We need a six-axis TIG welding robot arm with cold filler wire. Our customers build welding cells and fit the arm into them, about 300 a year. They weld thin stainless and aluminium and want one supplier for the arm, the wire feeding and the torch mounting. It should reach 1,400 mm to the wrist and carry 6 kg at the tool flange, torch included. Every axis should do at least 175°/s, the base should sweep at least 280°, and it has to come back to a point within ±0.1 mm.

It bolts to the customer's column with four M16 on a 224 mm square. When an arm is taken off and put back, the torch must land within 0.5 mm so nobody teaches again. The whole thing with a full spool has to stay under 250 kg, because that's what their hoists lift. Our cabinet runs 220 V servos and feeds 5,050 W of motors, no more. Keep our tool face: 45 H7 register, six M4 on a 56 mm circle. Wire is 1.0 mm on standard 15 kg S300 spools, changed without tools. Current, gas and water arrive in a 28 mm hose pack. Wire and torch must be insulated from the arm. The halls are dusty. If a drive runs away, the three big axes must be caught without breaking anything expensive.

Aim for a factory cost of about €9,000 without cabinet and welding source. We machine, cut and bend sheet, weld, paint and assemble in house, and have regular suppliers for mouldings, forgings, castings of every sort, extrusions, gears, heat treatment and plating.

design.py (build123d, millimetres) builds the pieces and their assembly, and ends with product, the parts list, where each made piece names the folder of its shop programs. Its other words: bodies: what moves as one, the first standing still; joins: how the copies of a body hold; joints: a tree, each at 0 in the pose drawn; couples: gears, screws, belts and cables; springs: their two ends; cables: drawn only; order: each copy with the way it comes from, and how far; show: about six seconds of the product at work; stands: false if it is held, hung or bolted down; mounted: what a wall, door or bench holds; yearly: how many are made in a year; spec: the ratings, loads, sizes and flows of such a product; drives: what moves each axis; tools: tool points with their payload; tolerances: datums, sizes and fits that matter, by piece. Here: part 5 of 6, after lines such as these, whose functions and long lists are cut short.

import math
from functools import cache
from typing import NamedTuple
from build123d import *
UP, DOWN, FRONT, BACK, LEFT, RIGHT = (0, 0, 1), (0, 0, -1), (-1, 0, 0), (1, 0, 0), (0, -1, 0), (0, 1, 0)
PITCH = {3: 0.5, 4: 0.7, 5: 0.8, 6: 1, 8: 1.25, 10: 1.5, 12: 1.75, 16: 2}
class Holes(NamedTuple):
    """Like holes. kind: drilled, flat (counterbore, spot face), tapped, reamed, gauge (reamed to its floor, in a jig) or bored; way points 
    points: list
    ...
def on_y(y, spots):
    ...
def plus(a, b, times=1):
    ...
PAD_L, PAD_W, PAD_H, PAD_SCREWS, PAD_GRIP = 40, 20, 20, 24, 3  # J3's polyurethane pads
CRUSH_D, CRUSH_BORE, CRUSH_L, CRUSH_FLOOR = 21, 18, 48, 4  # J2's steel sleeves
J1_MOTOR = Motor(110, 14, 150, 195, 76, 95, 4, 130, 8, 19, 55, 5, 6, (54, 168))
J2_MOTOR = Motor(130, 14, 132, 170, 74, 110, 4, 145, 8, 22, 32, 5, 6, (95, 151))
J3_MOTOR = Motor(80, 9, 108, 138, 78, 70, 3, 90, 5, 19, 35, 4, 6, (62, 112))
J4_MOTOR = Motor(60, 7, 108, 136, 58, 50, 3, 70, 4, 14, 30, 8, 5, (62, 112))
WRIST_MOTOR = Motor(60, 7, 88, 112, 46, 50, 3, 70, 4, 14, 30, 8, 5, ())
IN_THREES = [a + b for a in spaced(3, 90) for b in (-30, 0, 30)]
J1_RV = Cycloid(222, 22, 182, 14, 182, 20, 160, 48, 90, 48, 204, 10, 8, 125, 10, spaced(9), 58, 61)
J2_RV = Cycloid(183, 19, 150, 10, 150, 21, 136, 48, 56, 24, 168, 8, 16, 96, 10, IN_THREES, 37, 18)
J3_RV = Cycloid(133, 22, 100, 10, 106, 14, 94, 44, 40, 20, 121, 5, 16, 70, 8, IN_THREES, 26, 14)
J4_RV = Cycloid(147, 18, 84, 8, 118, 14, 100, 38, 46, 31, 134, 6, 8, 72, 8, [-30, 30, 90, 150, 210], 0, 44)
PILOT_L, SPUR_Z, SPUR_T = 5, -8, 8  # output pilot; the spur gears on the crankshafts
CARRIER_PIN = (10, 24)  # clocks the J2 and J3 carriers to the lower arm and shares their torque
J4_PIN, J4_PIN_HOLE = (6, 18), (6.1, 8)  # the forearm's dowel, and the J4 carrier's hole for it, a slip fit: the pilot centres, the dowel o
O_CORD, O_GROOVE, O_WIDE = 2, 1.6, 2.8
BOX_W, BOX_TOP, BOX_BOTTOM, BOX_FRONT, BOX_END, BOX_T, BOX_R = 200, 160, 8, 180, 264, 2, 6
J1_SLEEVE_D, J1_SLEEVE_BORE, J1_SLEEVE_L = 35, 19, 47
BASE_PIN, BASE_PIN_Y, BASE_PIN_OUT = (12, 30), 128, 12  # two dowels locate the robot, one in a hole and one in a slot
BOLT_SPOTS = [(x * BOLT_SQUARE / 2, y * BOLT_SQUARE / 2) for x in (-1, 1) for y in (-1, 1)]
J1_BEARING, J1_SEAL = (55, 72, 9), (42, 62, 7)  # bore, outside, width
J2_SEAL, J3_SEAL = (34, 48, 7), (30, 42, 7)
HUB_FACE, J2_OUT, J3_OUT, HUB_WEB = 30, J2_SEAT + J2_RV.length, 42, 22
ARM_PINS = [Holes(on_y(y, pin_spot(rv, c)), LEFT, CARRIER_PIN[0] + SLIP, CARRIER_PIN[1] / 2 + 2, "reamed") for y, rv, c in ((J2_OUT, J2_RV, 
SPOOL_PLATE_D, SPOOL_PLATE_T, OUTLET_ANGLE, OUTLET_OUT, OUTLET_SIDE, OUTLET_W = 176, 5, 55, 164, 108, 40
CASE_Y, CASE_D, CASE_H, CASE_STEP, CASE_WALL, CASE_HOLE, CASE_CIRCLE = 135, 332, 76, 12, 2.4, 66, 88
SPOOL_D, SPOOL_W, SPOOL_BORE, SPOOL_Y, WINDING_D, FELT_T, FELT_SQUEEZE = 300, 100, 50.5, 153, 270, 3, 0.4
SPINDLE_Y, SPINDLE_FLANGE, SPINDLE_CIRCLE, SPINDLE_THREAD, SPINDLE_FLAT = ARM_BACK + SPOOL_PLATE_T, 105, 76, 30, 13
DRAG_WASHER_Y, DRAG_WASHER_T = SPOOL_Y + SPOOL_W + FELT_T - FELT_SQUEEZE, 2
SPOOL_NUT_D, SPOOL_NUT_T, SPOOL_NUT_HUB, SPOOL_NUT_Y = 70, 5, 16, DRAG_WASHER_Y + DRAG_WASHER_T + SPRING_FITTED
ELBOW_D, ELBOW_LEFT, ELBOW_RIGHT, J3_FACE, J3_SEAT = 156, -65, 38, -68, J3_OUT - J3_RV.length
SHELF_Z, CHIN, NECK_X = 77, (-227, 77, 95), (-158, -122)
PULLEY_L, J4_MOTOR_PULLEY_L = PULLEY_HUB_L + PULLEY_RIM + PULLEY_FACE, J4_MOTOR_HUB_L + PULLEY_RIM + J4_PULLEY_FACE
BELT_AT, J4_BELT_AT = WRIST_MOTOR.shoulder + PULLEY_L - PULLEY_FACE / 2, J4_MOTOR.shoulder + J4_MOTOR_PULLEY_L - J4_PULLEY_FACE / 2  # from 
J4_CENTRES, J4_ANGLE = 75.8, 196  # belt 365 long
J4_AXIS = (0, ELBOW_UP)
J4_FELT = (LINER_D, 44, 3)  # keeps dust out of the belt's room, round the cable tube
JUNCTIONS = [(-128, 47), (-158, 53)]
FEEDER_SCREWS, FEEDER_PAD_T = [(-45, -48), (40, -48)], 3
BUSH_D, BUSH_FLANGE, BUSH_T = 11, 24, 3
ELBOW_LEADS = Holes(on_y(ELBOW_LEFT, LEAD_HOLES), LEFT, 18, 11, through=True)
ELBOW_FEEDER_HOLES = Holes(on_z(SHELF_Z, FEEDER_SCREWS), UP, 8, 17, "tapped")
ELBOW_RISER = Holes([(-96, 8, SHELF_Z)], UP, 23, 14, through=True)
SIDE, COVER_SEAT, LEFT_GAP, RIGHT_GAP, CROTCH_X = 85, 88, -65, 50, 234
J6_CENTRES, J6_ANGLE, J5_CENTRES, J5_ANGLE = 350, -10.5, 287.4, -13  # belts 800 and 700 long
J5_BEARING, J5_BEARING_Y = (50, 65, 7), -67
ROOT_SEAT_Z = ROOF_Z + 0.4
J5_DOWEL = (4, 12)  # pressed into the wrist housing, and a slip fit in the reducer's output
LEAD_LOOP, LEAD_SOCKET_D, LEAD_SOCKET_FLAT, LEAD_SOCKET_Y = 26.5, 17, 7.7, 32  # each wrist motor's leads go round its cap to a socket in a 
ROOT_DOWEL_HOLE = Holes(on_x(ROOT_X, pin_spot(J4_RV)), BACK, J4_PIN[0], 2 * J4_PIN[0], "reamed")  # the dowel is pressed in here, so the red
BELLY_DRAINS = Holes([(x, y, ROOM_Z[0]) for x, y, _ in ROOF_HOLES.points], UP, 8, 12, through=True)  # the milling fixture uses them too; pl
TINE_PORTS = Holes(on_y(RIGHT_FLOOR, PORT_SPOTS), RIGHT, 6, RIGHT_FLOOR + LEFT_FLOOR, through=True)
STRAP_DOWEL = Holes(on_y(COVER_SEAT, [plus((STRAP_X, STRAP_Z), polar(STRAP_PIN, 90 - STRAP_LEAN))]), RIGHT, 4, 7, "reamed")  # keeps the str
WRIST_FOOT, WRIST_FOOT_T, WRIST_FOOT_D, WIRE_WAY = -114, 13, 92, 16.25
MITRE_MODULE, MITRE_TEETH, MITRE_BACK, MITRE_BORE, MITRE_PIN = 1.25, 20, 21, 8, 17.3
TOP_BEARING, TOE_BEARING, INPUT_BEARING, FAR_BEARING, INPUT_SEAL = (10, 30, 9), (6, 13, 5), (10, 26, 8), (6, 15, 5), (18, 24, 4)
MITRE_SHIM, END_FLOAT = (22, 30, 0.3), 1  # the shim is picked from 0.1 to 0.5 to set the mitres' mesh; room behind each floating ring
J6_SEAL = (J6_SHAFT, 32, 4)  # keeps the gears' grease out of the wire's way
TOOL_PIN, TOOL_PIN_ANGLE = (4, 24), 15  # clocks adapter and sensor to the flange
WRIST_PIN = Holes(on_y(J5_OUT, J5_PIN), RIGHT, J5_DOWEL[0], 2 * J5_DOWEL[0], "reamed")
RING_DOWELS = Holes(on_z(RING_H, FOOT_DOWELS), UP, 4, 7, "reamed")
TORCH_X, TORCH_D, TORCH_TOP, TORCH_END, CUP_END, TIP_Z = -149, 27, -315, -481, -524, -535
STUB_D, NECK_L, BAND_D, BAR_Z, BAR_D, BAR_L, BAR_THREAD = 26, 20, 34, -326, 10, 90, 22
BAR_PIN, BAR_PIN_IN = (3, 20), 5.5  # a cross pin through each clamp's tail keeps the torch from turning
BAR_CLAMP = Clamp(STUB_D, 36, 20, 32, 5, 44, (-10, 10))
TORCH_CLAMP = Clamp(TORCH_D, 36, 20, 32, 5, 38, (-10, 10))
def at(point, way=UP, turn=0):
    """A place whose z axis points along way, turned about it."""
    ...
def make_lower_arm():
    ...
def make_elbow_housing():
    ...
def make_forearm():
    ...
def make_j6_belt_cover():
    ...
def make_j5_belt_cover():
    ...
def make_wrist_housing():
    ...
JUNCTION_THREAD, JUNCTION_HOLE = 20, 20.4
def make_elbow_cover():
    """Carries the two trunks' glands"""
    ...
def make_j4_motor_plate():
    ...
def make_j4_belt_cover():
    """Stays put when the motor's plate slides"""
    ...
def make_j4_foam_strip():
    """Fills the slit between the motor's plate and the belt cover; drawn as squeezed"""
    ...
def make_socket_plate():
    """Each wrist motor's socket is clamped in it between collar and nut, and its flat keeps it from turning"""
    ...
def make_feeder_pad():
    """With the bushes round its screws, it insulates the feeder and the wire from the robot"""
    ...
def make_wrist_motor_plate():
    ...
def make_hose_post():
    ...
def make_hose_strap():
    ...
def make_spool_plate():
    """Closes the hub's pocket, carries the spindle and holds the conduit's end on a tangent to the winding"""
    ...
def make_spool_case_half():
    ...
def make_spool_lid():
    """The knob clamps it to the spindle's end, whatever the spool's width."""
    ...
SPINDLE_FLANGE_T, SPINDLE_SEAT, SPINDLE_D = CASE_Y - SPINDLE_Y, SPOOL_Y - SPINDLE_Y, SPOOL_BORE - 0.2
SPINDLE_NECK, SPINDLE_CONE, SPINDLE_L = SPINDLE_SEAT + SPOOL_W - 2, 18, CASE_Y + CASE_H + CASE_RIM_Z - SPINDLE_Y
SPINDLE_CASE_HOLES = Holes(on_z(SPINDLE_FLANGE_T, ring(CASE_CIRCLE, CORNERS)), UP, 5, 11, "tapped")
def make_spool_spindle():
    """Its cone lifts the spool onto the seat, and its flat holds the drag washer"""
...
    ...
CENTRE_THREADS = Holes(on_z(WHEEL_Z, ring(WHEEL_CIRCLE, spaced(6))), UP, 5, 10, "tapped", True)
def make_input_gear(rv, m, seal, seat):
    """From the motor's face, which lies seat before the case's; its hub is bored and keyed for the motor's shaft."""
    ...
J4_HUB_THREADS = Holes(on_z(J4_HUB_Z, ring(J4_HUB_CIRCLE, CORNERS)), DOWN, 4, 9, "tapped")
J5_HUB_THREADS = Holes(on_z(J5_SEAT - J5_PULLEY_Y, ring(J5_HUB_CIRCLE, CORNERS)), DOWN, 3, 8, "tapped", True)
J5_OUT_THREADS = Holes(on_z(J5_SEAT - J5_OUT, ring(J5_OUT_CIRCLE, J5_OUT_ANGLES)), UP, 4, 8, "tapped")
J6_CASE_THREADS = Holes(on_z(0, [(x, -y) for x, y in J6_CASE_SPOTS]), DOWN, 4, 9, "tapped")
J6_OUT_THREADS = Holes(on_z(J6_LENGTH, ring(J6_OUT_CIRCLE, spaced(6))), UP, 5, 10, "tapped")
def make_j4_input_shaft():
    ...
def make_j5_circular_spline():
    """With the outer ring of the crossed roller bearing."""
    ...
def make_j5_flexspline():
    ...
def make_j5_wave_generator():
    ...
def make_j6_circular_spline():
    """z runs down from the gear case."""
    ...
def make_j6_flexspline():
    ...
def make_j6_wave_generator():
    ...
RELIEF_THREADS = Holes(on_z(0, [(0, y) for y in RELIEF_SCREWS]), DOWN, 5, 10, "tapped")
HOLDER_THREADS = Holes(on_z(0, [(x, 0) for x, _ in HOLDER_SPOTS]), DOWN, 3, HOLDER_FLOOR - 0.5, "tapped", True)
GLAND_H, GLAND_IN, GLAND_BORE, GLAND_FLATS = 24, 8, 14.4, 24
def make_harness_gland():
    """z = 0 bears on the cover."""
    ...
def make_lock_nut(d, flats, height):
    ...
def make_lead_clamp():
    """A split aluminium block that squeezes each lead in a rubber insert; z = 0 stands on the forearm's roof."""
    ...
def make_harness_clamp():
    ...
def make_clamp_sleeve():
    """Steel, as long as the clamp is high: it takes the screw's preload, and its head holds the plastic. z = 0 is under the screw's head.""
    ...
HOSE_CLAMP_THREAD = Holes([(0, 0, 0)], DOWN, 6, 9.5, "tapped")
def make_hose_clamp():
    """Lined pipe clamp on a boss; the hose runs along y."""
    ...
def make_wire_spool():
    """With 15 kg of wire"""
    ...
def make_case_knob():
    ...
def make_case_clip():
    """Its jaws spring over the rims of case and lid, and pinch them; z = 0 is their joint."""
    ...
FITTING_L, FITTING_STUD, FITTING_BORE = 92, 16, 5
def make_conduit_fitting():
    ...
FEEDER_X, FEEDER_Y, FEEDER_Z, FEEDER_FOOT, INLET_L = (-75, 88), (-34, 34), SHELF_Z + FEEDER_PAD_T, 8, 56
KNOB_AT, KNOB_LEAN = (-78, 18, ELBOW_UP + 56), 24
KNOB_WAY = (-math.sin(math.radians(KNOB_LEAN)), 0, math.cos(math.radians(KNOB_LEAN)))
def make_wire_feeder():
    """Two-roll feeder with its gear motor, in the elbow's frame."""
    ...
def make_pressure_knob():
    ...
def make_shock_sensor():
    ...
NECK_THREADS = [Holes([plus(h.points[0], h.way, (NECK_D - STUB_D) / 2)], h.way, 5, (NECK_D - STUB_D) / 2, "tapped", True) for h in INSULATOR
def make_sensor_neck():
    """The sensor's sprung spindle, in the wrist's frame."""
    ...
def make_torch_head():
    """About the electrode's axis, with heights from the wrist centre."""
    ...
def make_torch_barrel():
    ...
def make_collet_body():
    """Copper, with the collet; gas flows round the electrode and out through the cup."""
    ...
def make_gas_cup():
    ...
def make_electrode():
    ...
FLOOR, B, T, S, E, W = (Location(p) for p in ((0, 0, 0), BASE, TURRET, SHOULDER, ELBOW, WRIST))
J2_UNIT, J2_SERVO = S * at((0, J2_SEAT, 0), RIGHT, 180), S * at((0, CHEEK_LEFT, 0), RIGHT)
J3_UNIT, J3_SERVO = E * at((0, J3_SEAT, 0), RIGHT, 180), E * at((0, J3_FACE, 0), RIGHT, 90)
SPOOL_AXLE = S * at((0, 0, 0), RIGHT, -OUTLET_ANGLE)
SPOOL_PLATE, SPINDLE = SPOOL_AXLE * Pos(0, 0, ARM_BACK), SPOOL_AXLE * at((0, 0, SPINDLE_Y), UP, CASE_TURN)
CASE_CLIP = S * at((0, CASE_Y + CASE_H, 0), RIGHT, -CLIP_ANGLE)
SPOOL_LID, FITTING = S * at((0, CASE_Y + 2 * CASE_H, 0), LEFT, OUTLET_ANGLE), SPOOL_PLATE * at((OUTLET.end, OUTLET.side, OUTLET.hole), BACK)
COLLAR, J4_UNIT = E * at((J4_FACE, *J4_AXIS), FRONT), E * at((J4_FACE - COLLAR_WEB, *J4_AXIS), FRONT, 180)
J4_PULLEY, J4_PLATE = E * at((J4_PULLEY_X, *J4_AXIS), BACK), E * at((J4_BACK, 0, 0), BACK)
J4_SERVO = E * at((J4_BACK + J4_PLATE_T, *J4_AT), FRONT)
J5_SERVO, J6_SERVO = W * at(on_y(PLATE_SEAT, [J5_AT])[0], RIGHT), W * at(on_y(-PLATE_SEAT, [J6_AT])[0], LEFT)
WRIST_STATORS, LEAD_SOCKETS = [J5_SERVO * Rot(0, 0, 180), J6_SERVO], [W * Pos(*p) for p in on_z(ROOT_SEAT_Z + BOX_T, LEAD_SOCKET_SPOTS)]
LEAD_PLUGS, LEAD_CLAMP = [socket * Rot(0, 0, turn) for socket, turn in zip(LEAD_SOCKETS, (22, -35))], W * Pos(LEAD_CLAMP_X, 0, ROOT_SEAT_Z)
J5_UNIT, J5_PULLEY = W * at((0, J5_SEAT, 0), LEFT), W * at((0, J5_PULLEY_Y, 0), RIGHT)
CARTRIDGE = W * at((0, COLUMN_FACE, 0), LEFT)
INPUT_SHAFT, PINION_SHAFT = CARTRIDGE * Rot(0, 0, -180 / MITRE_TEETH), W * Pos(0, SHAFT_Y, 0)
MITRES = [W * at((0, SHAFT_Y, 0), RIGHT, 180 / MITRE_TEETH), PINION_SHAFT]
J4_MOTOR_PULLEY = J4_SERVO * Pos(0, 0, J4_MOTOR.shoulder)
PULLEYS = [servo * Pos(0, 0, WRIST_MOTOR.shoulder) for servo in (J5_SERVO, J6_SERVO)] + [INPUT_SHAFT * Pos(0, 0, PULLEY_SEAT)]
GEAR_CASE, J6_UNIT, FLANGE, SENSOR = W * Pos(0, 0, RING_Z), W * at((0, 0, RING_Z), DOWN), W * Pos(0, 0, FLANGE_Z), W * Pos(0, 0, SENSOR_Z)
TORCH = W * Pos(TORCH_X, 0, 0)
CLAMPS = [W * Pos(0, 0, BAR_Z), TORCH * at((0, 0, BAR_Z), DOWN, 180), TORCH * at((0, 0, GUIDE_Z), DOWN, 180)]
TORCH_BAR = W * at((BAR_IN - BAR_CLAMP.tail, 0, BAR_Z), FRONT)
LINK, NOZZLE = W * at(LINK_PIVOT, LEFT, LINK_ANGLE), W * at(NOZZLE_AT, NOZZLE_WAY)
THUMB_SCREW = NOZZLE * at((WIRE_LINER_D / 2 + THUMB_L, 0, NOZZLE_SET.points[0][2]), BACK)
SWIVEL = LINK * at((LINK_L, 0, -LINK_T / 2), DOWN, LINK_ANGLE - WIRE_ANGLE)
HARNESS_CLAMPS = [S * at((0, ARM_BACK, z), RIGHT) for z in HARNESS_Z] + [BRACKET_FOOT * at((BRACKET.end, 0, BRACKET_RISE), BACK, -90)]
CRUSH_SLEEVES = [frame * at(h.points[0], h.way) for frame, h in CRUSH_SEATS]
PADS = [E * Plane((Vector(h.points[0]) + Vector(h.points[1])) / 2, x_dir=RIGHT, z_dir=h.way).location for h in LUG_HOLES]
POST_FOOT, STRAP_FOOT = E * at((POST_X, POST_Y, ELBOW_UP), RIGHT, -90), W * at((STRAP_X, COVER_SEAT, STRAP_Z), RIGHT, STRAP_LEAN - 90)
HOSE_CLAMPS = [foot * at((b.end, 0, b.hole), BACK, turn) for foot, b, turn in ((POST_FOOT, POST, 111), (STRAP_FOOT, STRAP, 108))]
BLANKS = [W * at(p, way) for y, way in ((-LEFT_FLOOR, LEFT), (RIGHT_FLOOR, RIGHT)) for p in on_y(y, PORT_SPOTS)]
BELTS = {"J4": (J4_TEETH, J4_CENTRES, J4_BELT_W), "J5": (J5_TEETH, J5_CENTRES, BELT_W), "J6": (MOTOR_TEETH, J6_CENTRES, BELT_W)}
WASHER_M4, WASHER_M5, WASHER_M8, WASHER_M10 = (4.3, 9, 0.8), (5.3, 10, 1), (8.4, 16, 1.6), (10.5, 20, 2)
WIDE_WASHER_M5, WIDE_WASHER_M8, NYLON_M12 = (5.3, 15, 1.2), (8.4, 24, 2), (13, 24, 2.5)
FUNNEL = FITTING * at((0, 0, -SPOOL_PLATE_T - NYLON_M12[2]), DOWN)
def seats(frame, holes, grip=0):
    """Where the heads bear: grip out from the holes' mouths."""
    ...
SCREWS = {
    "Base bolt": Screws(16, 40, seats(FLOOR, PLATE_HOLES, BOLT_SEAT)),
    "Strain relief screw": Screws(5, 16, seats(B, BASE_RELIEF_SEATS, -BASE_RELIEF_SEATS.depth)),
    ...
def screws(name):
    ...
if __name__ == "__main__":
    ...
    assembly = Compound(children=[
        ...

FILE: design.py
        J2_UNIT * make_reducer_carrier(J2_RV),  # J2 carrier-1
        J2_UNIT * Pos(0, 0, J2_RV.length + O_GROOVE / 2) * make_o_ring("J2 pilot"),  # J2 pilot O-ring-1
        *screws("J2 carrier screw"),  # J2 carrier screw
        *[place * ring_piece(*WASHER_M10) for place in seats(J2_UNIT, unit_holes(J2_RV), HUB_WEB)],  # J2 carrier washer
        *[seats(S, h, -CARRIER_PIN[1] / 2)[0] * make_rod(CARRIER_PIN[0], 0, CARRIER_PIN[1]) for h in ARM_PINS],  # Carrier dowel
        *[place * make_crush_sleeve() for place in CRUSH_SLEEVES],  # Crush sleeve
        *screws("Crush sleeve screw"),  # Crush sleeve screw
        S * make_lower_arm(),  # Lower arm-1
        *[place * make_harness_clamp() for place in HARNESS_CLAMPS],  # Harness clamp
        *[place * make_clamp_sleeve() for place in SCREWS["Harness clamp screw"].places],  # Clamp sleeve
        *screws("Harness clamp screw"),  # Harness clamp screw
        # ---- wire spool
        SPOOL_PLATE * make_spool_plate(),  # Spool plate-1
        *screws("Spool plate screw"),  # Spool plate screw
        SPINDLE * make_spool_spindle(),  # Spool spindle-1
        *screws("Spindle screw"),  # Spindle screw

        SPINDLE * Pos(0, 0, SPINDLE_FLANGE_T) * make_spool_case_half(),  # Spool case half-1
        SPOOL_LID * make_spool_lid(),  # Spool lid-1
        *[place * ring_piece(*WIDE_WASHER_M5) for place in seats(SPINDLE, SPINDLE_CASE_HOLES, CASE_WALL)],  # Spool case washer
        *screws("Spool case screw"),  # Spool case screw
        SPOOL_AXLE * Pos(0, 0, SPOOL_Y) * make_wire_spool(),  # Wire spool-1
        SPOOL_AXLE * Pos(0, 0, SPOOL_Y + SPOOL_W) * make_felt_washer(),  # Felt washer-1
        SPINDLE * Pos(0, 0, DRAG_WASHER_Y - SPINDLE_Y) * make_drag_washer(),  # Drag washer-1
        SPOOL_AXLE * Pos(0, 0, DRAG_WASHER_Y + DRAG_WASHER_T) * make_drag_spring(),  # Drag spring-1
        SPOOL_AXLE * Pos(0, 0, SPOOL_NUT_Y) * make_spool_nut(),  # Spool nut-1
        SPOOL_AXLE * Pos(0, 0, CASE_Y + 2 * CASE_H) * make_case_knob(),  # Case knob-1
        CASE_CLIP * make_case_clip(),  # Case clip-1
        FITTING * make_conduit_fitting(),  # Conduit fitting-1
        FITTING * at((0, 0, -SPOOL_PLATE_T), DOWN) * ring_piece(*NYLON_M12),  # Funnel washer-1
        FUNNEL * make_wire_funnel(),  # Wire funnel-1
        # ---- J3 and the elbow
        J3_UNIT * make_reducer_carrier(J3_RV),  # J3 carrier-1
        J3_UNIT * Pos(0, 0, J3_RV.length + O_GROOVE / 2) * make_o_ring("J3 pilot"),  # J3 pilot O-ring-1
        *screws("J3 carrier screw"),  # J3 carrier screw
        *[place * ring_piece(*WASHER_M8) for place in seats(J3_UNIT, unit_holes(J3_RV), HUB_WEB)],  # J3 carrier washer
        J3_UNIT * make_reducer_case(J3_RV),  # J3 case-1
        J3_UNIT * Pos(0, 0, -J3_RV.spigot_l / 2) * make_o_ring("J3"),  # J3 O-ring-1
        *screws("J3 case screw"),  # J3 case screw
        J3_SERVO * make_input_gear(J3_RV, J3_MOTOR, J3_SEAL, J3_SEAT - J3_FACE),  # J3 input gear-1
        *screws("J3 gear screw"),  # J3 gear screw
        J3_SERVO * Pos(0, 0, J3_MOTOR.boss + 3) * make_lip_seal(J3_SEAL),  # J3 seal-1
        J3_SERVO * make_stator(J3_MOTOR),  # J3 stator-1
        J3_SERVO * make_rotor(J3_MOTOR),  # J3 rotor-1
        *screws("J3 motor screw"),  # J3 motor screw
        E * make_elbow_housing(),  # Elbow housing-1
        *[place * make_stop_pad() for place in PADS],  # Buffer
        *screws("Stop pad screw"),  # Stop pad screw
        *[place * make_grommet(14, ELBOW_LEADS.d) for place in seats(E, ELBOW_LEADS)],  # Grommet
        seats(E, ELBOW_RISER)[0] * make_grommet(20, ELBOW_RISER.d),  # Riser bushing-1
        E * at((0, ELBOW_RIGHT + BOX_T, 0), LEFT) * make_elbow_cover(),  # Elbow cover-1
        *screws("Elbow cover screw"),  # Elbow cover screw
        *[E * at(p, RIGHT) * make_harness_gland() for p in on_y(ELBOW_RIGHT + BOX_T, JUNCTIONS)],  # Harness gland
        *[E * at(p, LEFT) * make_lock_nut(JUNCTION_THREAD, GLAND_FLATS, 4) for p in on_y(ELBOW_RIGHT, JUNCTIONS)],  # Gland nut
        E * make_wire_feeder(),  # Wire feeder-1
        E * Pos(0, 0, SHELF_Z) * make_feeder_pad(),  # Feeder pad-1
        *[place * make_insulating_bush() for place in seats(E, ELBOW_FEEDER_HOLES, FEEDER_PAD_T + FEEDER_FOOT)],  # Insulating bush
        *[place * ring_piece(*WIDE_WASHER_M8) for place in seats(E, ELBOW_FEEDER_HOLES, FEEDER_PAD_T + FEEDER_FOOT + BUSH_T)],  # Feeder washer
        E * at(KNOB_AT, KNOB_WAY) * make_pressure_knob(),  # Pressure knob-1
        *screws("Feeder screw"),  # Feeder screw
        POST_FOOT * make_hose_post(),  # Hose post-1
        *screws("Post screw"),  # Post screw
        *[place * make_hose_clamp() for place in HOSE_CLAMPS],  # Hose clamp
        *screws("Post clamp screw"),  # Post clamp screw
        # ---- J4
        COLLAR * make_j4_collar(),  # J4 collar-1
        J4_UNIT * make_reducer_case(J4_RV),  # J4 case-1
        J4_UNIT * Pos(0, 0, -J4_RV.spigot_l / 2) * make_o_ring("J4"),  # J4 O-ring-1
        *screws("J4 case screw"),  # J4 case screw
        J4_UNIT * make_j4_input_shaft(),  # J4 input shaft-1
        J4_PULLEY * make_j4_pulley(),  # J4 pulley-1
        *screws("J4 pulley screw"),  # J4 pulley screw
        J4_SERVO * at((0, 0, J4_BELT_AT), UP, 180 - J4_ANGLE) * make_belt(*BELTS["J4"]),  # J4 belt-1
        J4_PLATE * make_j4_motor_plate(),  # J4 motor plate-1
        *screws("J4 plate screw"),  # J4 plate screw
        J4_PLATE * make_j4_belt_cover(),  # J4 belt cover-1
        *screws("J4 cover screw"),  # J4 cover screw
        J4_PLATE * make_j4_foam_strip(),  # J4 foam strip-1
        J4_PLATE * Pos(*J4_AXIS, BOX_T) * ring_piece(*J4_FELT),  # J4 felt ring-1
        *screws("Sight plug"),  # Sight plug
        J4_MOTOR_PULLEY * make_j4_motor_pulley(),  # J4 motor pulley-1
        J4_SERVO * make_stator(J4_MOTOR),  # J4 stator-1
        J4_SERVO * make_rotor(J4_MOTOR),  # J4 rotor-1
        *screws("J4 motor screw"),  # J4 motor screw
        *[place * make_small_pulley() for place in PULLEYS],  # Small pulley
        *screws("Pulley set screw"),  # Pulley set screw
        J4_UNIT * make_reducer_carrier(J4_RV),  # J4 carrier-1
        J4_UNIT * at((0, 0, J4_RV.length + PILOT_L), DOWN) * make_j4_cable_tube(),  # J4 cable tube-1
        seats(W, ROOT_DOWEL_HOLE, -ROOT_DOWEL_HOLE.depth)[0] * make_rod(J4_PIN[0], 0, J4_PIN[1]),  # J4 dowel-1
        *screws("J4 carrier screw"),  # J4 carrier screw
        # ---- forearm, with the J5 and J6 motors
        W * make_forearm(),  # Forearm-1
        *[place * make_blanking_plug(TINE_PORTS.d) for place in BLANKS],  # Blanking plug
        *[place * make_blanking_plug(BELLY_DRAINS.d) for place in seats(W, BELLY_DRAINS)],  # Drain plug
        W * Pos(0, 0, ROOT_SEAT_Z) * make_socket_plate(),  # Socket plate-1
        *screws("Socket plate screw"),  # Socket plate screw
        *[place * make_lead_socket() for place in LEAD_SOCKETS],  # Wrist motor socket
        *[place * make_lock_nut(LEAD_SOCKET_D, *SOCKET_NUT) for place in LEAD_SOCKETS],  # Socket nut
        *[place * make_lead_plug() for place in LEAD_PLUGS],  # Wrist motor plug
        LEAD_CLAMP * make_lead_clamp(),  # Lead clamp-1
        *screws("Lead clamp screw"),  # Lead clamp screw
        *[servo * make_wrist_motor_plate() for servo in (J5_SERVO, J6_SERVO)],  # Wrist motor plate
        *[servo * make_stator(WRIST_MOTOR) for servo in WRIST_STATORS],  # Wrist stator
        *[servo * make_rotor(WRIST_MOTOR) for servo in (J5_SERVO, J6_SERVO)],  # Wrist rotor
        *screws("J5 motor screw"),  # J5 motor screw
        *screws("J6 motor screw"),  # J6 motor screw
        *screws("J5 plate screw"),  # J5 plate screw
        *screws("J6 plate screw"),  # J6 plate screw
        J5_SERVO * at((0, 0, BELT_AT), UP, 180 - J5_ANGLE) * make_belt(*BELTS["J5"]),  # J5 belt-1
        J6_SERVO * at((0, 0, BELT_AT), UP, 180 + J6_ANGLE) * make_belt(*BELTS["J6"]),  # J6 belt-1
        W * Pos(0, COVER_SEAT, 0) * make_j5_belt_cover(),  # J5 belt cover-1
        W * Pos(0, -COVER_SEAT, 0) * make_j6_belt_cover(),  # J6 belt cover-1
        *screws("J5 cover screw"),  # J5 cover screw
        *screws("J6 cover screw"),  # J6 cover screw
        STRAP_FOOT * make_hose_strap(),  # Hose strap-1
        seats(W, STRAP_DOWEL, -STRAP_DOWEL.depth)[0] * make_rod(4, 0, 12),  # Strap dowel-1
        *screws("Strap screw"),  # Strap screw
        *screws("Strap clamp screw"),  # Strap clamp screw
        # ---- J5
        J5_UNIT * make_j5_circular_spline(),  # J5 circular spline-1
        *screws("J5 case screw"),  # J5 case screw
        J5_UNIT * make_j5_wave_generator(),  # J5 wave generator-1
        J5_PULLEY * make_j5_pulley(),  # J5 pulley-1
        *screws("J5 pulley screw"),  # J5 pulley screw
        J5_UNIT * make_j5_flexspline(),  # J5 flexspline-1
        *screws("J5 output screw"),  # J5 output screw
        seats(W, WRIST_PIN, -WRIST_PIN.depth)[0] * make_rod(J5_DOWEL[0], 0, J5_DOWEL[1]),  # J5 dowel-1
        W * make_wrist_housing(),  # Wrist housing-1
        CARTRIDGE * make_bevel_cartridge(),  # Bevel cartridge-1
        *screws("Cartridge screw"),  # Cartridge screw
        W * at((0, J5_BEARING_Y, 0), LEFT) * make_inner_ring(J5_BEARING),  # J5 bearing inner ring-1
        W * at((0, J5_BEARING_Y, 0), LEFT) * make_outer_ring(J5_BEARING),  # J5 bearing outer ring-1
        # ---- J6
        INPUT_SHAFT * make_j6_input_shaft(),  # J6 input shaft-1
        INPUT_SHAFT * KEY_SEAT.location * make_key(),  # Key-1
        PULLEYS[2] * Pos(0, 0, PULLEY_L) * make_belt_guide(),  # Belt guide-1
        *screws("Belt guide screw"),  # Belt guide screw
        CARTRIDGE * Pos(0, 0, INPUT_BEARING_Z) * make_inner_ring(INPUT_BEARING),  # Input bearing inner ring-1
        CARTRIDGE * Pos(0, 0, INPUT_BEARING_Z) * make_outer_ring(INPUT_BEARING),  # Input bearing outer ring-1
        CARTRIDGE * Pos(0, 0, FAR_BEARING_Z) * make_inner_ring(FAR_BEARING),  # Far bearing inner ring-1
        CARTRIDGE * Pos(0, 0, FAR_BEARING_Z) * make_outer_ring(FAR_BEARING),  # Far bearing outer ring-1
        CARTRIDGE * at((0, 0, INPUT_SEAL_Z), DOWN) * make_lip_seal(INPUT_SEAL),  # J6 input seal-1
        *[place * make_mitre_gear() for place in MITRES],  # Mitre gear
        *[place * at((0, -PIN_L / 2, -MITRE_PIN), RIGHT) * make_spring_pin(PIN_D, PIN_L) for place in MITRES],  # Mitre pin
        PINION_SHAFT * make_j6_pinion_shaft(),  # J6 pinion shaft-1
        PINION_SHAFT * Pos(0, 0, TOP_BEARING_Z) * make_inner_ring(TOP_BEARING),  # Top bearing inner ring-1
        PINION_SHAFT * Pos(0, 0, TOP_BEARING_Z) * make_outer_ring(TOP_BEARING),  # Top bearing outer ring-1
        PINION_SHAFT * Pos(0, 0, -MITRE_BACK) * ring_piece(*MITRE_SHIM),  # Mitre shim-1
        PINION_SHAFT * Pos(0, 0, TOE_Z) * make_inner_ring(TOE_BEARING),  # Toe bearing inner ring-1
        PINION_SHAFT * Pos(0, 0, TOE_Z) * make_outer_ring(TOE_BEARING),  # Toe bearing outer ring-1
        GEAR_CASE * make_j6_gear_case(),  # J6 gear case-1
        *[place * make_rod(4, 0, 12) for place in seats(GEAR_CASE, RING_DOWELS, -RING_DOWELS.depth)],  # Gear case dowel
        *screws("Gear case screw"),  # Gear case screw
        W * Pos(0, 0, SPUR_Z0) * make_j6_wheel(),  # J6 wheel-1
        W * at((0, 0, WRIST_FOOT + J6_SEAL[2]), DOWN) * make_lip_seal(J6_SEAL),  # J6 seal-1
        J6_UNIT * make_j6_wave_generator(),  # J6 wave generator-1
        J6_UNIT * make_j6_circular_spline(),  # J6 circular spline-1
        *screws("J6 case screw"),  # J6 case screw
        J6_UNIT * make_j6_flexspline(),  # J6 flexspline-1
        FLANGE * make_tool_flange(),  # Tool flange-1
        FLANGE * Pos(0, 0, FLANGE_TOP - GUARD_SINK) * make_j6_cable_tube(),  # J6 cable tube-1
        *screws("Flange screw"),  # Flange screw
        # ---- torch and wire guide
        SENSOR * make_sensor_adapter(),  # Sensor adapter-1
        seats(SENSOR, ADAPTER_PIN, TOOL_PIN_OUT - TOOL_PIN[1])[0] * make_rod(TOOL_PIN[0], 0, TOOL_PIN[1]),  # Tool dowel-1
        SENSOR * make_shock_sensor(),  # Shock sensor-1
        *screws("Sensor screw"),  # Sensor screw
        W * make_sensor_neck(),  # Sensor neck-1
        W * make_neck_insulator(),  # Neck insulator-1
        *screws("Neck set screw"),  # Neck set screw
        THUMB_SCREW * make_thumb_screw(),  # Liner set screw-1
        NOZZLE * make_wire_nozzle(),  # Wire nozzle-1
        CLAMPS[0] * make_bar_clamp(),  # Bar clamp-1
        CLAMPS[1] * make_torch_clamp(),  # Torch clamp-1
        *screws("Pinch screw"),  # Pinch screw
        TORCH_BAR * make_torch_bar(),  # Torch bar-1
        *[seats(place, clamp_holes(c)[3], -BAR_PIN[1])[0] * make_spring_pin(*BAR_PIN) for place, c in zip(CLAMPS, (BAR_CLAMP, TORCH_CLAMP))],  # Bar pin
        *[W * at((x, 0, BAR_Z), way) * make_thin_nut(BAR_D) for x, way in ((-BAR_CLAMP.tail, FRONT), (TORCH_X + TORCH_CLAMP.tail, BACK))],  # Lock nut
        TORCH * make_torch_head(),  # Torch head-1
        TORCH * make_torch_barrel(),  # Torch barrel-1
        TORCH * make_collet_body(),  # Collet body-1
        TORCH * make_gas_cup(),  # Gas cup-1
        TORCH * make_electrode(),  # Electrode-1
        CLAMPS[2] * make_guide_clamp(),  # Guide clamp-1
        *screws("Guide pinch screw"),  # Guide pinch screw
        LINK * make_guide_link(),  # Guide link-1
        seats(LINK, LINK_PIVOT_HOLE)[0] * ring_piece(*WASHER_M4),  # Link washer-1
        SWIVEL * make_guide_eye(),  # Guide eye-1
        seats(LINK, LINK_EYE)[0] * ring_piece(*WASHER_M5),  # Eye washer-1
        seats(LINK, LINK_EYE, WASHER_M5[2])[0] * make_thin_nut(SWIVEL_SHANK),  # Eye nut-1
        *screws("Eye set screw"),  # Eye set screw
        *screws("Link screw"),  # Link screw
    ])


# ================================================================ product
BLACK, ORANGE, SILVER = "#18181a paint", "#f2481a paint", "#b4b6bc paint"
IRON, DUCTILE, A356, AL, S235, S355, C45, GEAR_STEEL, BRASS = "cast iron", "ductile iron", "aluminium A356", "aluminium 6061-T6", "mild steel S235", "structural steel S355", "steel C45", "case-hardening steel 16MnCr5", "brass C360"
TOUGH_STEEL, PHENOLIC = "alloy steel 42CrMo4", "phenolic laminate"
MADE = {
    "Pedestal plate": (S235, BLACK), "Base": (IRON, BLACK), "Connector box": (S235, BLACK), "Connector panel": (S235, BLACK), "Battery door": (S235, BLACK), "Battery board": ("FR4", "green plastic"),
    "Turret": (DUCTILE, ORANGE), "J1 cable tube": (C45, "blackened steel"), "J1 wheel": (TOUGH_STEEL, "steel"), "J1 pinion": (TOUGH_STEEL, "steel"),
    "Lower arm": (A356, SILVER), "Spool plate": (S355, BLACK), "Spool spindle": (AL, "aluminium"), "Spool nut": ("acetal (POM)", "black plastic"), "Felt washer": ("felt", "grey felt"), "Spool case half": ("ABS", "#18181a plastic"),
    "Elbow housing": (A356, SILVER), "Elbow cover": (S235, SILVER), "J4 collar": (AL, "#b9801c anodised"), "J4 cable tube": ("acetal (POM)", "white plastic"), "J4 motor plate": (S235, SILVER),
    "Small pulley": (AL, "aluminium"), "J4 pulley": (AL, "aluminium"), "J5 pulley": (AL, "aluminium"), "Hose post": (S355, BLACK), "Hose strap": (S355, BLACK),
    "Forearm": (A356, SILVER), "J5 belt cover": (A356, SILVER), "J6 belt cover": (A356, SILVER), "Wrist motor plate": (S235, "zinc steel"),
    "Wrist housing": (A356, SILVER), "Bevel cartridge": (C45, "steel"), "J6 input shaft": (C45, "steel"), "J6 pinion shaft": (C45, "steel"), "J6 wheel": (GEAR_STEEL, "steel"),
    "J6 gear case": (AL, "#e2701e paint"), "Tool flange": (C45, "nickel"), "Sensor adapter": (AL, "aluminium"),
    "Bar clamp": (AL, "aluminium"), "Torch clamp": (AL, "aluminium"), "Guide clamp": (AL, "aluminium"), "Guide link": (BRASS, "brass"), "Wire nozzle": (BRASS, "brass"), "Belt guide": (AL, "aluminium"),
    "J1 stop pin": (S355, "blackened steel"), "Harness bracket": (S355, BLACK), "Spool lid": ("ABS", "#18181a plastic"), "Drag washer": (S235, "zinc steel"), "Drag spring": ("spring steel", "steel"),
    "J4 motor pulley": (AL, "aluminium"), "J4 belt cover": (S235, SILVER), "Feeder pad": ("acetal (POM)", "black plastic"), "J6 cable tube": ("acetal (POM)", "white plastic"),
    "Neck insulator": (PHENOLIC, "#1c1a18 plastic"), "Torch bar": (C45, "blackened steel"), "Guide eye": (BRASS, "brass"),
    "Crush sleeve": (S355, "zinc steel"), "Wire funnel": (C45, "steel"), "Socket plate": (S235, "zinc steel"),
}


def threads(*groups, male=False):
    return [{"male": male, "d": h.d, "pitch": PITCH[h.d], "from": p, "to": plus(p, h.way, -h.depth)} for h in groups for p in h.points]


def stud(d, length):
    return threads(Holes([(0, 0, 0)], UP, d, length), male=True)


def fine(male, d, z0, z1, pitch=1.5):
    return [{"male": male, "d": d, "pitch": pitch, "from": (0, 0, z0), "to": (0, 0, z1)}]


def unit(name, finish, material="steel", **parts):
    """The parts of one bought unit, each with its grams and threads."""
    return {part.replace("_", " "): {"bought": name, "finish": finish, "material": material, "grams": grams, **({"threads": tapped} if tapped else {})} for part, (grams, *tapped) in parts.items()}


def servo(prefix, watts, brake, m, stator, rotor):
    name = f"AC servo motor 220 V {watts} W, {watts / (100 * math.pi):.2g} N m at 3000 rpm, 4000 rpm at most, shaft {m.shaft} x {m.shaft_l}, with 24 V holding brake of {brake} N m and 17-bit absolute encoder"
    return unit(name, BLACK, **{prefix + "_stator": [stator]}) | unit(name, "steel", **{prefix + "_rotor": [rotor, *threads(shaft_thread(m))]})


def bearing(prefix, name, **words):
    return {f"{prefix} bearing {side} ring": {"bought": name, **words} for side in ("inner", "outer")}


J6_NAME = "hollow strain wave reducer size 20, ratio 80, housed, with crossed roller bearing"
CLAMP_NAME = "twin cable clamp 14 and 12, with steel compression sleeves"
TORCH_NAME, SENSOR_NAME, FEEDER_NAME = "water-cooled TIG machine torch 350 A", "hollow torch shock sensor, 24 V break contact", "two-roll wire feeder, 24 V 60 W"
BOUGHT = {
    **{name: {"bought": f"{s.standard} M{s.d}x{s.length}", "finish": "blackened steel"} for name, s in SCREWS.items()},
    **servo("J1", 1500, 8, J1_MOTOR, 6000, 2000), **servo("J2", 2000, 16, J2_MOTOR, 8200, 2800), **servo("J3", 750, 4, J3_MOTOR, 2500, 800),
    **servo("J4", 400, 1.3, J4_MOTOR, 1400, 400), **servo("Wrist", 200, 1.3, WRIST_MOTOR, 1100, 300),
    **unit("hollow cycloidal reducer size 50C, ratio 32.54, with main bearings and seal", "steel", J1_case=[5200], J1_carrier=[8400, *threads(unit_holes(J1_RV), TUBE_THREADS)], J1_centre_gear=[1000, *threads(CENTRE_THREADS)]),
    **unit("cycloidal reducer size 60N, ratio 121, rated 600 N m, with main bearings and seal", "steel", J2_case=[3600], J2_carrier=[5100, *threads(unit_holes(J2_RV))], J2_input_gear=[200]),
    **unit("cycloidal reducer size 25N, ratio 121, with main bearings and seal", "steel", J3_case=[1700], J3_carrier=[1900, *threads(unit_holes(J3_RV))], J3_input_gear=[200]),
    **unit("hollow cycloidal reducer size 10C, ratio 27, with main bearings and seals", "steel", J4_case=[2800], J4_carrier=[1400, *threads(unit_holes(J4_RV))], J4_input_shaft=[400, *threads(J4_HUB_THREADS)]),
    **unit("hollow strain wave reducer size 20, ratio 80, flanged, with crossed roller bearing", "steel", J5_circular_spline=[520], J5_flexspline=[330, *threads(J5_OUT_THREADS)], J5_wave_generator=[170, *threads(J5_HUB_THREADS)]),
    **unit(J6_NAME, "steel", J6_circular_spline=[900, *threads(J6_CASE_THREADS)], J6_wave_generator=[180]),
    **unit(J6_NAME, "blackened steel", J6_flexspline=[700, *threads(J6_OUT_THREADS)]),
    **bearing("J1", "deep groove ball bearing 6811, 55 x 72 x 9", finish="steel", material="steel", grams=42), **bearing("J5", "deep groove ball bearing 6810-2RS, 50 x 65 x 7", finish="steel", material="steel", grams=26),
    **bearing("Input", "BEARING 6000"), **bearing("Far", "BEARING 696"), **bearing("Top", "BEARING 6200"), **bearing("Toe", "BEARING 686"),
    **{f"{name} O-ring": {"bought": f"ORING {bore}x{O_CORD}", "material": "rubber NBR"} for name, bore in O_RINGS.items()},
    **{f"{name} seal": {"bought": "radial shaft seal {} x {} x {} NBR".format(*size), "finish": "black rubber", "material": "rubber NBR", "grams": grams}
       for name, size, grams in (("J1", J1_SEAL, 15), ("J2", J2_SEAL, 10), ("J3", J3_SEAL, 8), ("J6", J6_SEAL, 2), ("J6 input", INPUT_SEAL, 1.5))},
    **{f"{axis} belt": {"bought": f"toothed belt HTD {length}-5M-{BELTS[axis][2]}", "finish": "black rubber", "material": "rubber CR", "grams": length * BELTS[axis][2] // 225} for axis, length in (("J4", 365), ("J5", 700), ("J6", 800))},
    **unit("hardened mitre gear, module 1.25, 20 teeth", "steel", Mitre_gear=[20]), **unit("shim ring DIN 988, {} x {} x {}".format(*MITRE_SHIM), "steel", Mitre_shim=[0.8]), **unit("parallel key DIN 6885 A 5 x 5 x 14", "steel", Key=[3]),

    **unit(f"slotted spring pin ISO 8752, {PIN_D} x {PIN_L}", "blackened steel", "spring steel", Mitre_pin=[0.45]), **unit("slotted spring pin ISO 8752, {} x {}".format(*BAR_PIN), "blackened steel", "spring steel", Bar_pin=[0.7]),
    "Gear case dowel": {"bought": "ISO2338 4x12"}, "Strap dowel": {"bought": "ISO2338 4x12"}, "Standoff": {"bought": "STANDOFF M3x8"},
    **{f"{name} dowel": {"bought": "ISO2338 {}x{}".format(*size)} for name, size in (("Base", BASE_PIN), ("Carrier", CARRIER_PIN), ("J4", J4_PIN), ("J5", J5_DOWEL), ("Tool", TOOL_PIN))},
    "J2 carrier washer": {"bought": "ISO7089 M10"}, "J3 carrier washer": {"bought": "ISO7089 M8"},
    **unit("large washer ISO 7093 M8", "zinc steel", Feeder_washer=[6]), **unit("large washer ISO 7093 M5", "zinc steel", Spool_case_washer=[1.5]),
    "Tab nut": {"bought": "CLINCH M5"}, "Panel nut": {"bought": "CLINCH M4"},
    "Lock nut": {"bought": f"ISO4035 M{BAR_D}"}, "Funnel washer": {"bought": "NYLON M12"}, "Link washer": {"bought": "ISO7089 M4"},
    "Eye washer": {"bought": f"ISO7089 M{SWIVEL_SHANK}"}, "Eye nut": {"bought": f"ISO4035 M{SWIVEL_SHANK}"},
    **unit("grease nipple DIN 71412 A M8", "zinc steel", Grease_nipple=[5, *stud(8, 6)]), **unit(f"knurled thumb screw M4 x {THUMB_L}", "brass", "brass", Liner_set_screw=[4, *stud(4, THUMB_L)]),
    **unit(f"polyurethane sleeve {J1_SLEEVE_D} x {J1_SLEEVE_BORE} x {J1_SLEEVE_L}, 90 Shore A", "black rubber", "polyurethane rubber", J1_buffer=[38]),
    **unit(f"polyurethane bumper {PAD_L} x {PAD_W} x {PAD_H} on a steel foot, 90 Shore A, for two M5", "black rubber", "polyurethane rubber", Buffer=[30]),
    **unit(f"insulating shoulder bush for M8, flange {BUSH_FLANGE} x {BUSH_T}", "#5a3a20 plastic", PHENOLIC, Insulating_bush=[2]), **unit("split strain relief frame with six rubber inserts", "black plastic", "PA6", Strain_relief=[80, *threads(RELIEF_THREADS)]),
    **unit("keyed rear-mount panel socket M17 with collar and flat, on a motor's leads, 12 poles, 5 A", "nickel", "brass", Wrist_motor_socket=[20, *fine(True, LEAD_SOCKET_D, 0, LEAD_SOCKET_THREAD[1], 1)]),
    **unit("lock nut M17 x 1", "nickel", "brass", Socket_nut=[4, *fine(False, LEAD_SOCKET_D, 0, SOCKET_NUT[1], 1)]), **unit("split cable clamp with five rubber inserts", "aluminium", "aluminium", Lead_clamp=[28]),
    **unit("keyed elbow plug M17, 12 poles, 5 A, shielded", "nickel", "brass", Wrist_motor_plug=[35, *fine(False, LEAD_SOCKET_D, *LEAD_SOCKET_THREAD, 1)]),
    **unit("cable grommet 14 x 18", "black rubber", "rubber NBR", Grommet=[3]), **unit("cable grommet 20 x 23", "black rubber", "rubber NBR", Riser_bushing=[3]),
    **unit("blanking plug for a 6 mm hole", "black rubber", "rubber NBR", Blanking_plug=[0.3]), **unit("blanking plug for an 8 mm hole", "black rubber", "rubber NBR", Drain_plug=[0.5]),
    **unit("self-adhesive foam rubber strip 5 x 6", "black rubber", "rubber CR", J4_foam_strip=[0.4]), **unit("self-adhesive felt ring {} x {} x {}".format(*J4_FELT), "grey felt", "felt", J4_felt_ring=[0.8]),
    **unit("end bushing for a 42 mm cable tube", "black rubber", "rubber NBR", J1_tube_bushing=[6]),
    **unit("keyed elbow plug size 20, 6 poles, 23 A", "#2c3019 paint", "aluminium", Power_plug=[130]), **unit("keyed elbow plug size 20, 15 poles, shielded", "#2c3019 paint", "aluminium", Encoder_plug=[110]),
    **unit("heavy-duty bulkhead connector size 16B, 40 poles and earth, 16 A", "grey paint", "aluminium", Panel_socket=[260]),
    **unit("heavy-duty bulkhead connector size 10B, 42 poles and earth, 10 A", "grey paint", "aluminium", Signal_socket=[200]), **unit("serrated ring lug M6 for 4 mm2", "copper", "copper", Earth_lug=[3]),
    **unit("cable gland M20 x 1.5 for 10 to 14 mm", "nickel", "brass", Harness_gland=[35, *fine(True, JUNCTION_THREAD, 0, -GLAND_IN)]), **unit("lock nut M20 x 1.5", "nickel", "brass", Gland_nut=[8, *fine(False, JUNCTION_THREAD, 0, 4)]),
    **unit(CLAMP_NAME, "black plastic", "PP", Harness_clamp=[25]), **unit(CLAMP_NAME, "zinc steel", Clamp_sleeve=[5]), **unit("lined pipe clamp 28, boss M6", "blackened steel", Hose_clamp=[70, *threads(HOSE_CLAMP_THREAD)]),
    **unit("holder for three AA cells, with leads", "black plastic", "PP", Cell_holder=[20, *threads(HOLDER_THREADS)]), **unit("lithium cell ER14505, 3.6 V 2.4 Ah", "#5a3c96 plastic", Cell=[18]),
    **unit("welding wire 1.0 mm, 15 kg on a plastic spool S300", "copper", Wire_spool=[15700]), **unit("star knob 70, stud M12", "black plastic", "PA6", Case_knob=[90, *stud(12, 22)]), **unit("spring clip for the rim of a spool case", "black plastic", "PA6", Case_clip=[4]),
    **unit("quick coupling for wire conduit, M12", "black plastic", "PA6", Conduit_fitting=[50, *stud(12, FITTING_STUD)]), **unit("hose pack coupling for current, gas and water", "black plastic", "PA6", Hose_coupling=[300]),
    **unit(FEEDER_NAME, "#a9abb0 paint", "aluminium", Wire_feeder=[3400, *threads(Holes([plus(KNOB_AT, KNOB_WAY, 76)], KNOB_WAY, 10, 16), male=True)]), **unit(FEEDER_NAME, "black plastic", "PA6", Pressure_knob=[50, *threads(Holes([(0, 0, 60)], DOWN, 10, 24))]),
    **unit(SENSOR_NAME, BLACK, "aluminium", Shock_sensor=[650]), **unit(SENSOR_NAME, "aluminium", "aluminium", Sensor_neck=[60, *threads(*NECK_THREADS)]),
    **unit(TORCH_NAME, "#34363e plastic", "PA6-GF30", Torch_head=[420]), **unit(TORCH_NAME, "#e6dcc4 plastic", "phenolic laminate", Torch_barrel=[110]), **unit(TORCH_NAME, "copper", "copper", Collet_body=[130]),
    **unit(TORCH_NAME, "#d8949c paint", "ceramic", Gas_cup=[20]), **unit(TORCH_NAME, "steel", "tungsten", Electrode=[13]),
}
PIECES = {name: {"folder": name.lower().replace(" ", "_"), "material": material, "finish": finish} for name, (material, finish) in MADE.items()} | BOUGHT
PIECES["Spool spindle"]["threads"] = fine(True, SPINDLE_THREAD, SPINDLE_NECK + 3, SPINDLE_L)
PIECES["Spool nut"]["threads"] = fine(False, SPINDLE_THREAD, -SPOOL_NUT_HUB, SPOOL_NUT_T)
PIECES["Torch bar"]["threads"] = fine(True, BAR_D, 0, BAR_THREAD) + fine(True, BAR_D, BAR_L - BAR_THREAD, BAR_L)
PIECES["Guide eye"]["threads"] = fine(True, SWIVEL_SHANK, -SWIVEL_STUD, SWIVEL_THREAD - SWIVEL_STUD, PITCH[SWIVEL_SHANK])
PIECES["Neck insulator"]["threads"] = threads(INSULATOR_THREAD)
PIECES["Case clip"]["flexible"] = True
PIECES["Wire funnel"]["threads"] = threads(FUNNEL_THREAD)
PIECES["Sight plug"]["finish"] = "zinc steel"
PAIRS = ("Base dowel, Carrier dowel, Power plug, Encoder plug, Grommet, Socket nut, Harness gland, Gland nut, Wrist motor plate, Wrist stator, Wrist motor socket, Wrist motor plug, Gear case dowel, "
         "Insulating bush, Feeder washer, Lock nut, Bar pin, Buffer, Crush sleeve, Drain plug")
COUNT = {name: len(s.places) for name, s in SCREWS.items()} | dict.fromkeys(PAIRS.split(", "), 2) | {"Tab nut": 4, "Panel nut": 12, "Standoff": 4, "Cell": 3, "Harness clamp": len(HARNESS_CLAMPS), "Clamp sleeve": 2 * len(HARNESS_CLAMPS), "Spool case washer": 4,
                                                                                                     "Blanking plug": len(BLANKS), "J2 carrier washer": len(IN_THREES), "J3 carrier washer": len(IN_THREES)}


def copies(names):
    """Every copy of the pieces named, or the one whose number is given."""
    return [copy for name in names.split(", ") for copy in ([f"{name}-{k + 1}" for k in range(COUNT.get(name, 1))] if name in PIECES else [name])]


BODIES = {
    "base": "Base",
    "turret": "Turret, J1 case, J1 O-ring, J1 case screw, J1 bearing outer ring, J1 seal, J1 stator, J1 motor screw, Port plug-1, Port plug-2, Port plug-3, Power plug, Encoder plug, Grease nipple-1, Grease nipple-2, "
              "J2 stator, J2 motor screw, J2 seal, J2 case, J2 O-ring, J2 case screw, Crush sleeve-1, Crush sleeve screw-1, Harness bracket, Bracket screw, Harness clamp-3, Clamp sleeve-5, Clamp sleeve-6, Harness clamp screw-5, Harness clamp screw-6",
    "J1 centre gear": "J1 centre gear, J1 wheel, J1 wheel screw, J1 bearing inner ring",
    "J1 rotor": "J1 rotor, J1 pinion, J1 set screw",
    "J2 rotor": "J2 rotor, J2 input gear, J2 gear screw",
    "lower arm": "Lower arm, J2 carrier, J2 pilot O-ring, J2 carrier screw, J2 carrier washer, J3 carrier, J3 pilot O-ring, J3 carrier screw, J3 carrier washer, Carrier dowel, Crush sleeve-2, Crush sleeve screw-2, "
                 "Harness clamp-1, Harness clamp-2, Clamp sleeve-1, Clamp sleeve-2, Clamp sleeve-3, Clamp sleeve-4, Harness clamp screw-1, Harness clamp screw-2, Harness clamp screw-3, Harness clamp screw-4, Spool plate, Spool plate screw, Spool spindle, Spindle screw, "
                 "Spool case half, Spool lid, Spool case washer, Spool case screw, Felt washer, Drag washer, Drag spring, Spool nut, Case knob, Case clip, Conduit fitting, Funnel washer, Wire funnel",
    "spool": "Wire spool",
    "elbow": "Elbow housing, J3 case, J3 O-ring, J3 case screw, J3 seal, J3 stator, J3 motor screw, Grease nipple-3, Port plug-4, Grommet, Riser bushing, Elbow cover, Elbow cover screw, Harness gland, Gland nut, "
             "Buffer, Stop pad screw, Sight plug, J4 belt cover, J4 cover screw, J4 foam strip, J4 felt ring, Feeder pad, Insulating bush, Feeder washer, "
             "Wire feeder, Pressure knob, Feeder screw, Hose post, Post screw, Hose clamp-1, Post clamp screw, J4 collar, J4 case, J4 O-ring, J4 case screw, J4 belt, J4 motor plate, J4 plate screw, J4 stator, J4 motor screw",
    "J3 rotor": "J3 rotor, J3 input gear, J3 gear screw",
    "J4 input": "J4 input shaft, J4 pulley, J4 pulley screw",
    "J4 rotor": "J4 rotor, J4 motor pulley, Pulley set screw-4",
    "forearm": "Forearm, J4 carrier, J4 cable tube, J4 dowel, J4 carrier screw, Wrist motor plate, Wrist stator, J5 motor screw, J6 motor screw, J5 plate screw, J6 plate screw, J5 belt, J6 belt, "
               "J5 belt cover, J6 belt cover, J5 cover screw, J6 cover screw, Hose strap, Strap screw, Strap dowel, Hose clamp-2, Strap clamp screw, "
               "Socket plate, Socket plate screw, Wrist motor socket, Socket nut, Wrist motor plug, Lead clamp, Lead clamp screw, Blanking plug, Drain plug, J5 circular spline, J5 case screw, J5 bearing outer ring",
    "J5 input": "J5 wave generator, J5 pulley, J5 pulley screw",
    "J5 rotor": "Wrist rotor-1, Small pulley-1, Pulley set screw-1",
    "J6 rotor": "Wrist rotor-2, Small pulley-2, Pulley set screw-2",
    "wrist": "Wrist housing, J5 flexspline, J5 output screw, J5 dowel, Bevel cartridge, Cartridge screw, J5 bearing inner ring, Input bearing outer ring, Far bearing outer ring, Top bearing outer ring, Mitre shim, Toe bearing outer ring, "
             "J6 seal, J6 input seal, J6 gear case, Gear case dowel, Gear case screw, J6 circular spline, J6 case screw, Grease nipple-4, Port plug-5",
    "J6 input": "J6 input shaft, Key, Belt guide, Belt guide screw, Small pulley-3, Pulley set screw-3, Input bearing inner ring, Far bearing inner ring, Mitre gear-1, Mitre pin-1",
    "J6 pinion": "J6 pinion shaft, Top bearing inner ring, Toe bearing inner ring, Mitre gear-2, Mitre pin-2",
    "J6 wave generator": "J6 wave generator, J6 wheel",
    "flange": "Tool flange, J6 flexspline, J6 cable tube, Flange screw, Sensor adapter, Tool dowel, Shock sensor, Sensor screw, Sensor neck, Neck insulator, Neck set screw, Wire nozzle, Liner set screw, Bar clamp, Torch clamp, Pinch screw, "
              "Torch bar, Bar pin, Lock nut, Torch head, Torch barrel, Collet body, Gas cup, Electrode, Guide clamp, Guide pinch screw, Guide link, Link washer, Link screw, Guide eye, Eye washer, Eye nut, Eye set screw",
}


def point(place, p=(0, 0, 0)):
    return tuple(round(v, 3) for v in (place * Pos(*p)).position)


def pointing(place, way=UP):
    return tuple(round(b - a, 4) for a, b in zip((place * Pos(0, 0, 0)).position, (place * Pos(*way)).position))


def hinge(name, on, moves, place, axis, **words):
    return {"name": name, "type": "hinge", "on": on, "moves": moves, "at": point(place), "axis": axis, **words}


def shaft(name, on, place, axis):
    return hinge(name, on, name, place, axis)


def couple(follows, drive, between, **words):
    return {"follows": follows, "drive": drive, "between": copies(between), **words}


def put(names, way=None, travel=0):
    return {"put": copies(names), **({"from": way, "travel": travel} if way else {})}


def pushed(name, places, travel, only=slice(None)):
    """Steps that bring copies in along their axes, one step for each way that they point."""
    steps = {}
    for copy, place in list(zip(copies(name), places))[only]:
        steps.setdefault(pointing(place), []).append(copy)
    return [{"put": names, "from": way, "travel": travel} for way, names in steps.items()]


def driven(name, only=slice(None), travel=0):
    return pushed(name, SCREWS[name].places, travel or SCREWS[name].length + 2, only)


def padded(k):
    """A stop pad and its two screws."""
    return [put(f"Buffer-{k + 1}", pointing(PADS[k]), 10), *driven("Stop pad screw", slice(2 * k, 2 * k + 2), 32)]


def sleeved(k):
    """A crush sleeve and its screw."""
    return [put(f"Crush sleeve-{k + 1}", pointing(CRUSH_SLEEVES[k]), 10), *driven("Crush sleeve screw", slice(k, k + 1), CRUSH_L + 15)]


def group(name, *steps):
    return {"group": name, "steps": list(steps)}


ORDER = [
    group("J1 reducer", put("J1 case, J1 carrier, J1 centre gear"), put("J1 O-ring", UP, 120), put("J1 wheel", UP, 35), *driven("J1 wheel screw"), put("J1 bearing inner ring, J1 bearing outer ring", UP, 15)),
    group("J1 motor", put("J1 stator, J1 rotor"), put("J1 pinion", DOWN, 60), *driven("J1 set screw")),
    group("J1 tube", put("J1 cable tube"), put("J1 tube O-ring", UP, 180)),
    group("turret", put("Turret"), put("J1 seal", DOWN, 130), put("@J1 reducer", DOWN, 110), *driven("J1 case screw"), put("@J1 tube", DOWN, 190), *driven("J1 tube screw"), put("J1 tube bushing", UP, 10),
          put("Harness bracket", UP, 10), *driven("Bracket screw"), put("Harness clamp-3, Clamp sleeve-5, Clamp sleeve-6", pointing(HARNESS_CLAMPS[2]), 10), *driven("Harness clamp screw", slice(4, 6)), *sleeved(0),
          put("@J1 motor", UP, 60), *driven("J1 motor screw"), *driven("Port plug", slice(3)), put("Grease nipple-1, Grease nipple-2", FRONT, 10)),
    group("base", put("Base"), put("J1 stop pin", UP, 65), put("J1 buffer", UP, 55), put("Strain relief", BACK, 60), *driven("Strain relief screw"), put("@turret", UP, 70), *driven("J1 carrier screw")),
    put("Pedestal plate"), put("Base dowel", UP, 20), put("@base", UP, 20), *[{"put": [copy], "path": [(0, 0, 44), (0, math.copysign(90, y), 0)]} for copy, (_, y) in zip(copies("Base bolt"), BOLT_SPOTS)],
    group("battery door", put("Battery door"), put("Standoff", BACK, 10), put("Battery board", FRONT, 10), *driven("Board screw"), put("Cell holder", FRONT, 10), *driven("Holder screw"), put("Cell", FRONT, 15)),
    group("panel", put("Connector panel"), put("Tab nut-1, Tab nut-2", RIGHT, 5), put("Tab nut-3, Tab nut-4", LEFT, 5), put("Panel nut", FRONT, 5)),
    put("Earth lug", BACK, 10), *driven("Earth screw"), put("Connector box", BACK, 20), *driven("Box screw"), put("@panel", BACK, 75), *driven("Panel screw"), put("Panel socket, Signal socket", BACK, 25), *driven("Socket screw"), put("@battery door", BACK, 25), *driven("Door screw"),
    # J2
    group("J2 reducer", put("J2 case, J2 carrier"), put("J2 O-ring", LEFT, 50), put("Carrier dowel-1", RIGHT, 15)),
    group("J2 motor", put("J2 stator, J2 rotor"), put("J2 input gear", RIGHT, 35), *driven("J2 gear screw")),
    put("J2 seal", LEFT, 20), put("@J2 reducer", RIGHT, 80), *driven("J2 case screw"), put("@J2 motor", LEFT, 55), *driven("J2 motor screw"),
    group("lower arm", put("Lower arm"), *sleeved(1)),
    put("Power plug-1, Encoder plug-1", LEFT, 20), put("Power plug-2, Encoder plug-2", DOWN, 20), put("J2 pilot O-ring", RIGHT, 10), put("@lower arm", RIGHT, 60), put("J2 carrier washer", RIGHT, 45), *driven("J2 carrier screw"),
    # elbow, J3 and J4
    group("J3 reducer", put("J3 case, J3 carrier"), put("J3 O-ring", LEFT, 65), put("Carrier dowel-2", RIGHT, 15)),
    group("J3 motor", put("J3 stator, J3 rotor"), put("J3 input gear", RIGHT, 35), *driven("J3 gear screw")),
    group("J4 reducer", put("J4 case, J4 carrier, J4 input shaft"), put("J4 O-ring", BACK, 35), put("J4 collar", BACK, 70)),
    group("J4 motor", put("J4 stator, J4 rotor"), put("J4 motor plate", FRONT, 35), *driven("J4 motor screw", travel=160), put("J4 motor pulley", FRONT, 30), *driven("Pulley set screw", slice(3, 4)), put("J4 belt", FRONT, 20)),
    group("elbow cover", put("Elbow cover"), put("Harness gland", RIGHT, 20), put("Gland nut", LEFT, 15)),
    group("elbow", put("Elbow housing"), put("J3 seal", LEFT, 20), put("@J3 reducer", RIGHT, 110), *driven("J3 case screw"), put("@J3 motor", LEFT, 70), *driven("J3 motor screw", travel=160),
          put("@J4 reducer", FRONT, 80), *driven("J4 case screw"), put("J4 pulley", BACK, 35), *driven("J4 pulley screw"),
          put("Riser bushing", UP, 15), put("Feeder pad", UP, 10), put("Wire feeder, Pressure knob", BACK, 60), put("Insulating bush", UP, 15), put("Feeder washer", UP, 10), *driven("Feeder screw"),
          # The motor comes with its plate, pulley and belt; through the open half of the belt room the belt is led onto the large pulley.
          # A spring balance in the plate's hook hole pulls with 180 N while the plate's screws are tightened. The cover goes on last, and the foam strip is pressed in beside it.
          {"put": ["@J4 motor"], "path": [(35, 0, 0), (0, -160, 0)]}, *driven("J4 plate screw"), {"put": copies("J4 belt cover"), "path": [(8, 0, 0), (0, 130, 0)]}, *driven("J4 cover screw"), put("J4 foam strip", BACK, 10),
          *driven("Sight plug"), put("J4 cable tube", FRONT, 115), put("J4 felt ring", BACK, 10), put("Grommet", LEFT, 15), put("@elbow cover", RIGHT, 20), *driven("Elbow cover screw"),
          *padded(0), *padded(1), put("Grease nipple-3", BACK, 10), *driven("Port plug", slice(3, 4))),
    put("J3 pilot O-ring", LEFT, 5), put("@elbow", LEFT, 60), put("J3 carrier washer", RIGHT, 50), *driven("J3 carrier screw"),
    # wrist
    group("pinion shaft", put("J6 pinion shaft"), put("Top bearing inner ring, Top bearing outer ring", UP, 25), put("Mitre shim", UP, 15), put("Mitre gear-2", UP, 15), put("Mitre pin-2", RIGHT, 20), put("Toe bearing inner ring, Toe bearing outer ring", DOWN, 10)),
    group("wrist housing", put("Wrist housing"), put("J5 dowel", RIGHT, 10), put("J6 seal", DOWN, 10), put("@pinion shaft", DOWN, 110), *driven("Port plug", slice(4, 5))),
    # While the J6 wheel is pressed on, the hollow shaft stands on a tubular anvil that comes up through the reducer's output, so its bearings and the flexspline take no force.
    group("wrist", put("J6 gear case"), put("J6 circular spline, J6 flexspline, J6 wave generator", DOWN, 30), *driven("J6 case screw"), put("J6 wheel", UP, 20), put("Gear case dowel", UP, 10),
          put("@wrist housing", UP, 25), *driven("Gear case screw"), put("Grease nipple-4", LEFT, 10), put("J6 cable tube", DOWN, 105), put("Tool flange", DOWN, 10), *driven("Flange screw")),
    group("input shaft", put("J6 input shaft"), put("Key", pointing(INPUT_SHAFT, BACK), 8), put("Small pulley-3", LEFT, 30), *driven("Pulley set screw", slice(2, 3))),
    group("cartridge", put("Bevel cartridge"), put("J5 bearing inner ring, J5 bearing outer ring", RIGHT, 20), put("Input bearing inner ring, Input bearing outer ring", RIGHT, 12), put("J6 input seal", LEFT, 10), put("@input shaft", LEFT, 60),
          put("Mitre gear-1", RIGHT, 45), put("Mitre pin-1", pointing(MITRES[0], RIGHT), 20), put("Far bearing inner ring, Far bearing outer ring", RIGHT, 10)),
    # forearm
    group("J5 motor", put("Wrist stator-1, Wrist rotor-1"), put("Wrist motor plate-1", RIGHT, 35), *driven("J5 motor screw"), put("Small pulley-1", RIGHT, 30), *driven("Pulley set screw", slice(0, 1))),
    group("J6 motor", put("Wrist stator-2, Wrist rotor-2"), put("Wrist motor plate-2", LEFT, 35), *driven("J6 motor screw"), put("Small pulley-2", LEFT, 30), *driven("Pulley set screw", slice(1, 2))),
    group("forearm", put("Forearm"), put("J4 dowel", BACK, 15)),
    put("@forearm", FRONT, 20), *driven("J4 carrier screw"), put("Strap dowel", RIGHT, 10), put("Hose strap", RIGHT, 10), *driven("Strap screw"), *pushed("Blanking plug", BLANKS, 30), put("Drain plug", UP, 140),
    # The wrist rises midway between the tines, which its dowel then clears, and is moved over to the reducer's side.
    {"put": ["@wrist"], "path": [(0, -1, 0), (0, 0, -140)]}, put("J5 circular spline, J5 flexspline, J5 wave generator", RIGHT, 55), *driven("J5 case screw"), *driven("J5 output screw"),
    put("@cartridge", LEFT, 70), *driven("Cartridge screw", travel=40),
    # As each motor slides in, its socket is drawn up through the roof; there it is put through the plate and its nut is done up, before the plate goes down.
    put("@J5 motor", RIGHT, 140), put("@J6 motor", LEFT, 140),
    group("socket plate", put("Socket plate"), put("Wrist motor socket", DOWN, 15), put("Socket nut", UP, 12)), put("@socket plate", UP, 12), *driven("Socket plate screw"),
    # Each motor is pulled away from the wrist with 100 N, by a spring balance round its pulley's hub, while its plate's screws are tightened.
    put("J5 belt", RIGHT, 15), put("J5 pulley", RIGHT, 15), *driven("J5 pulley screw"), *driven("J5 plate screw"), put("J5 belt cover", RIGHT, 15), *driven("J5 cover screw"),
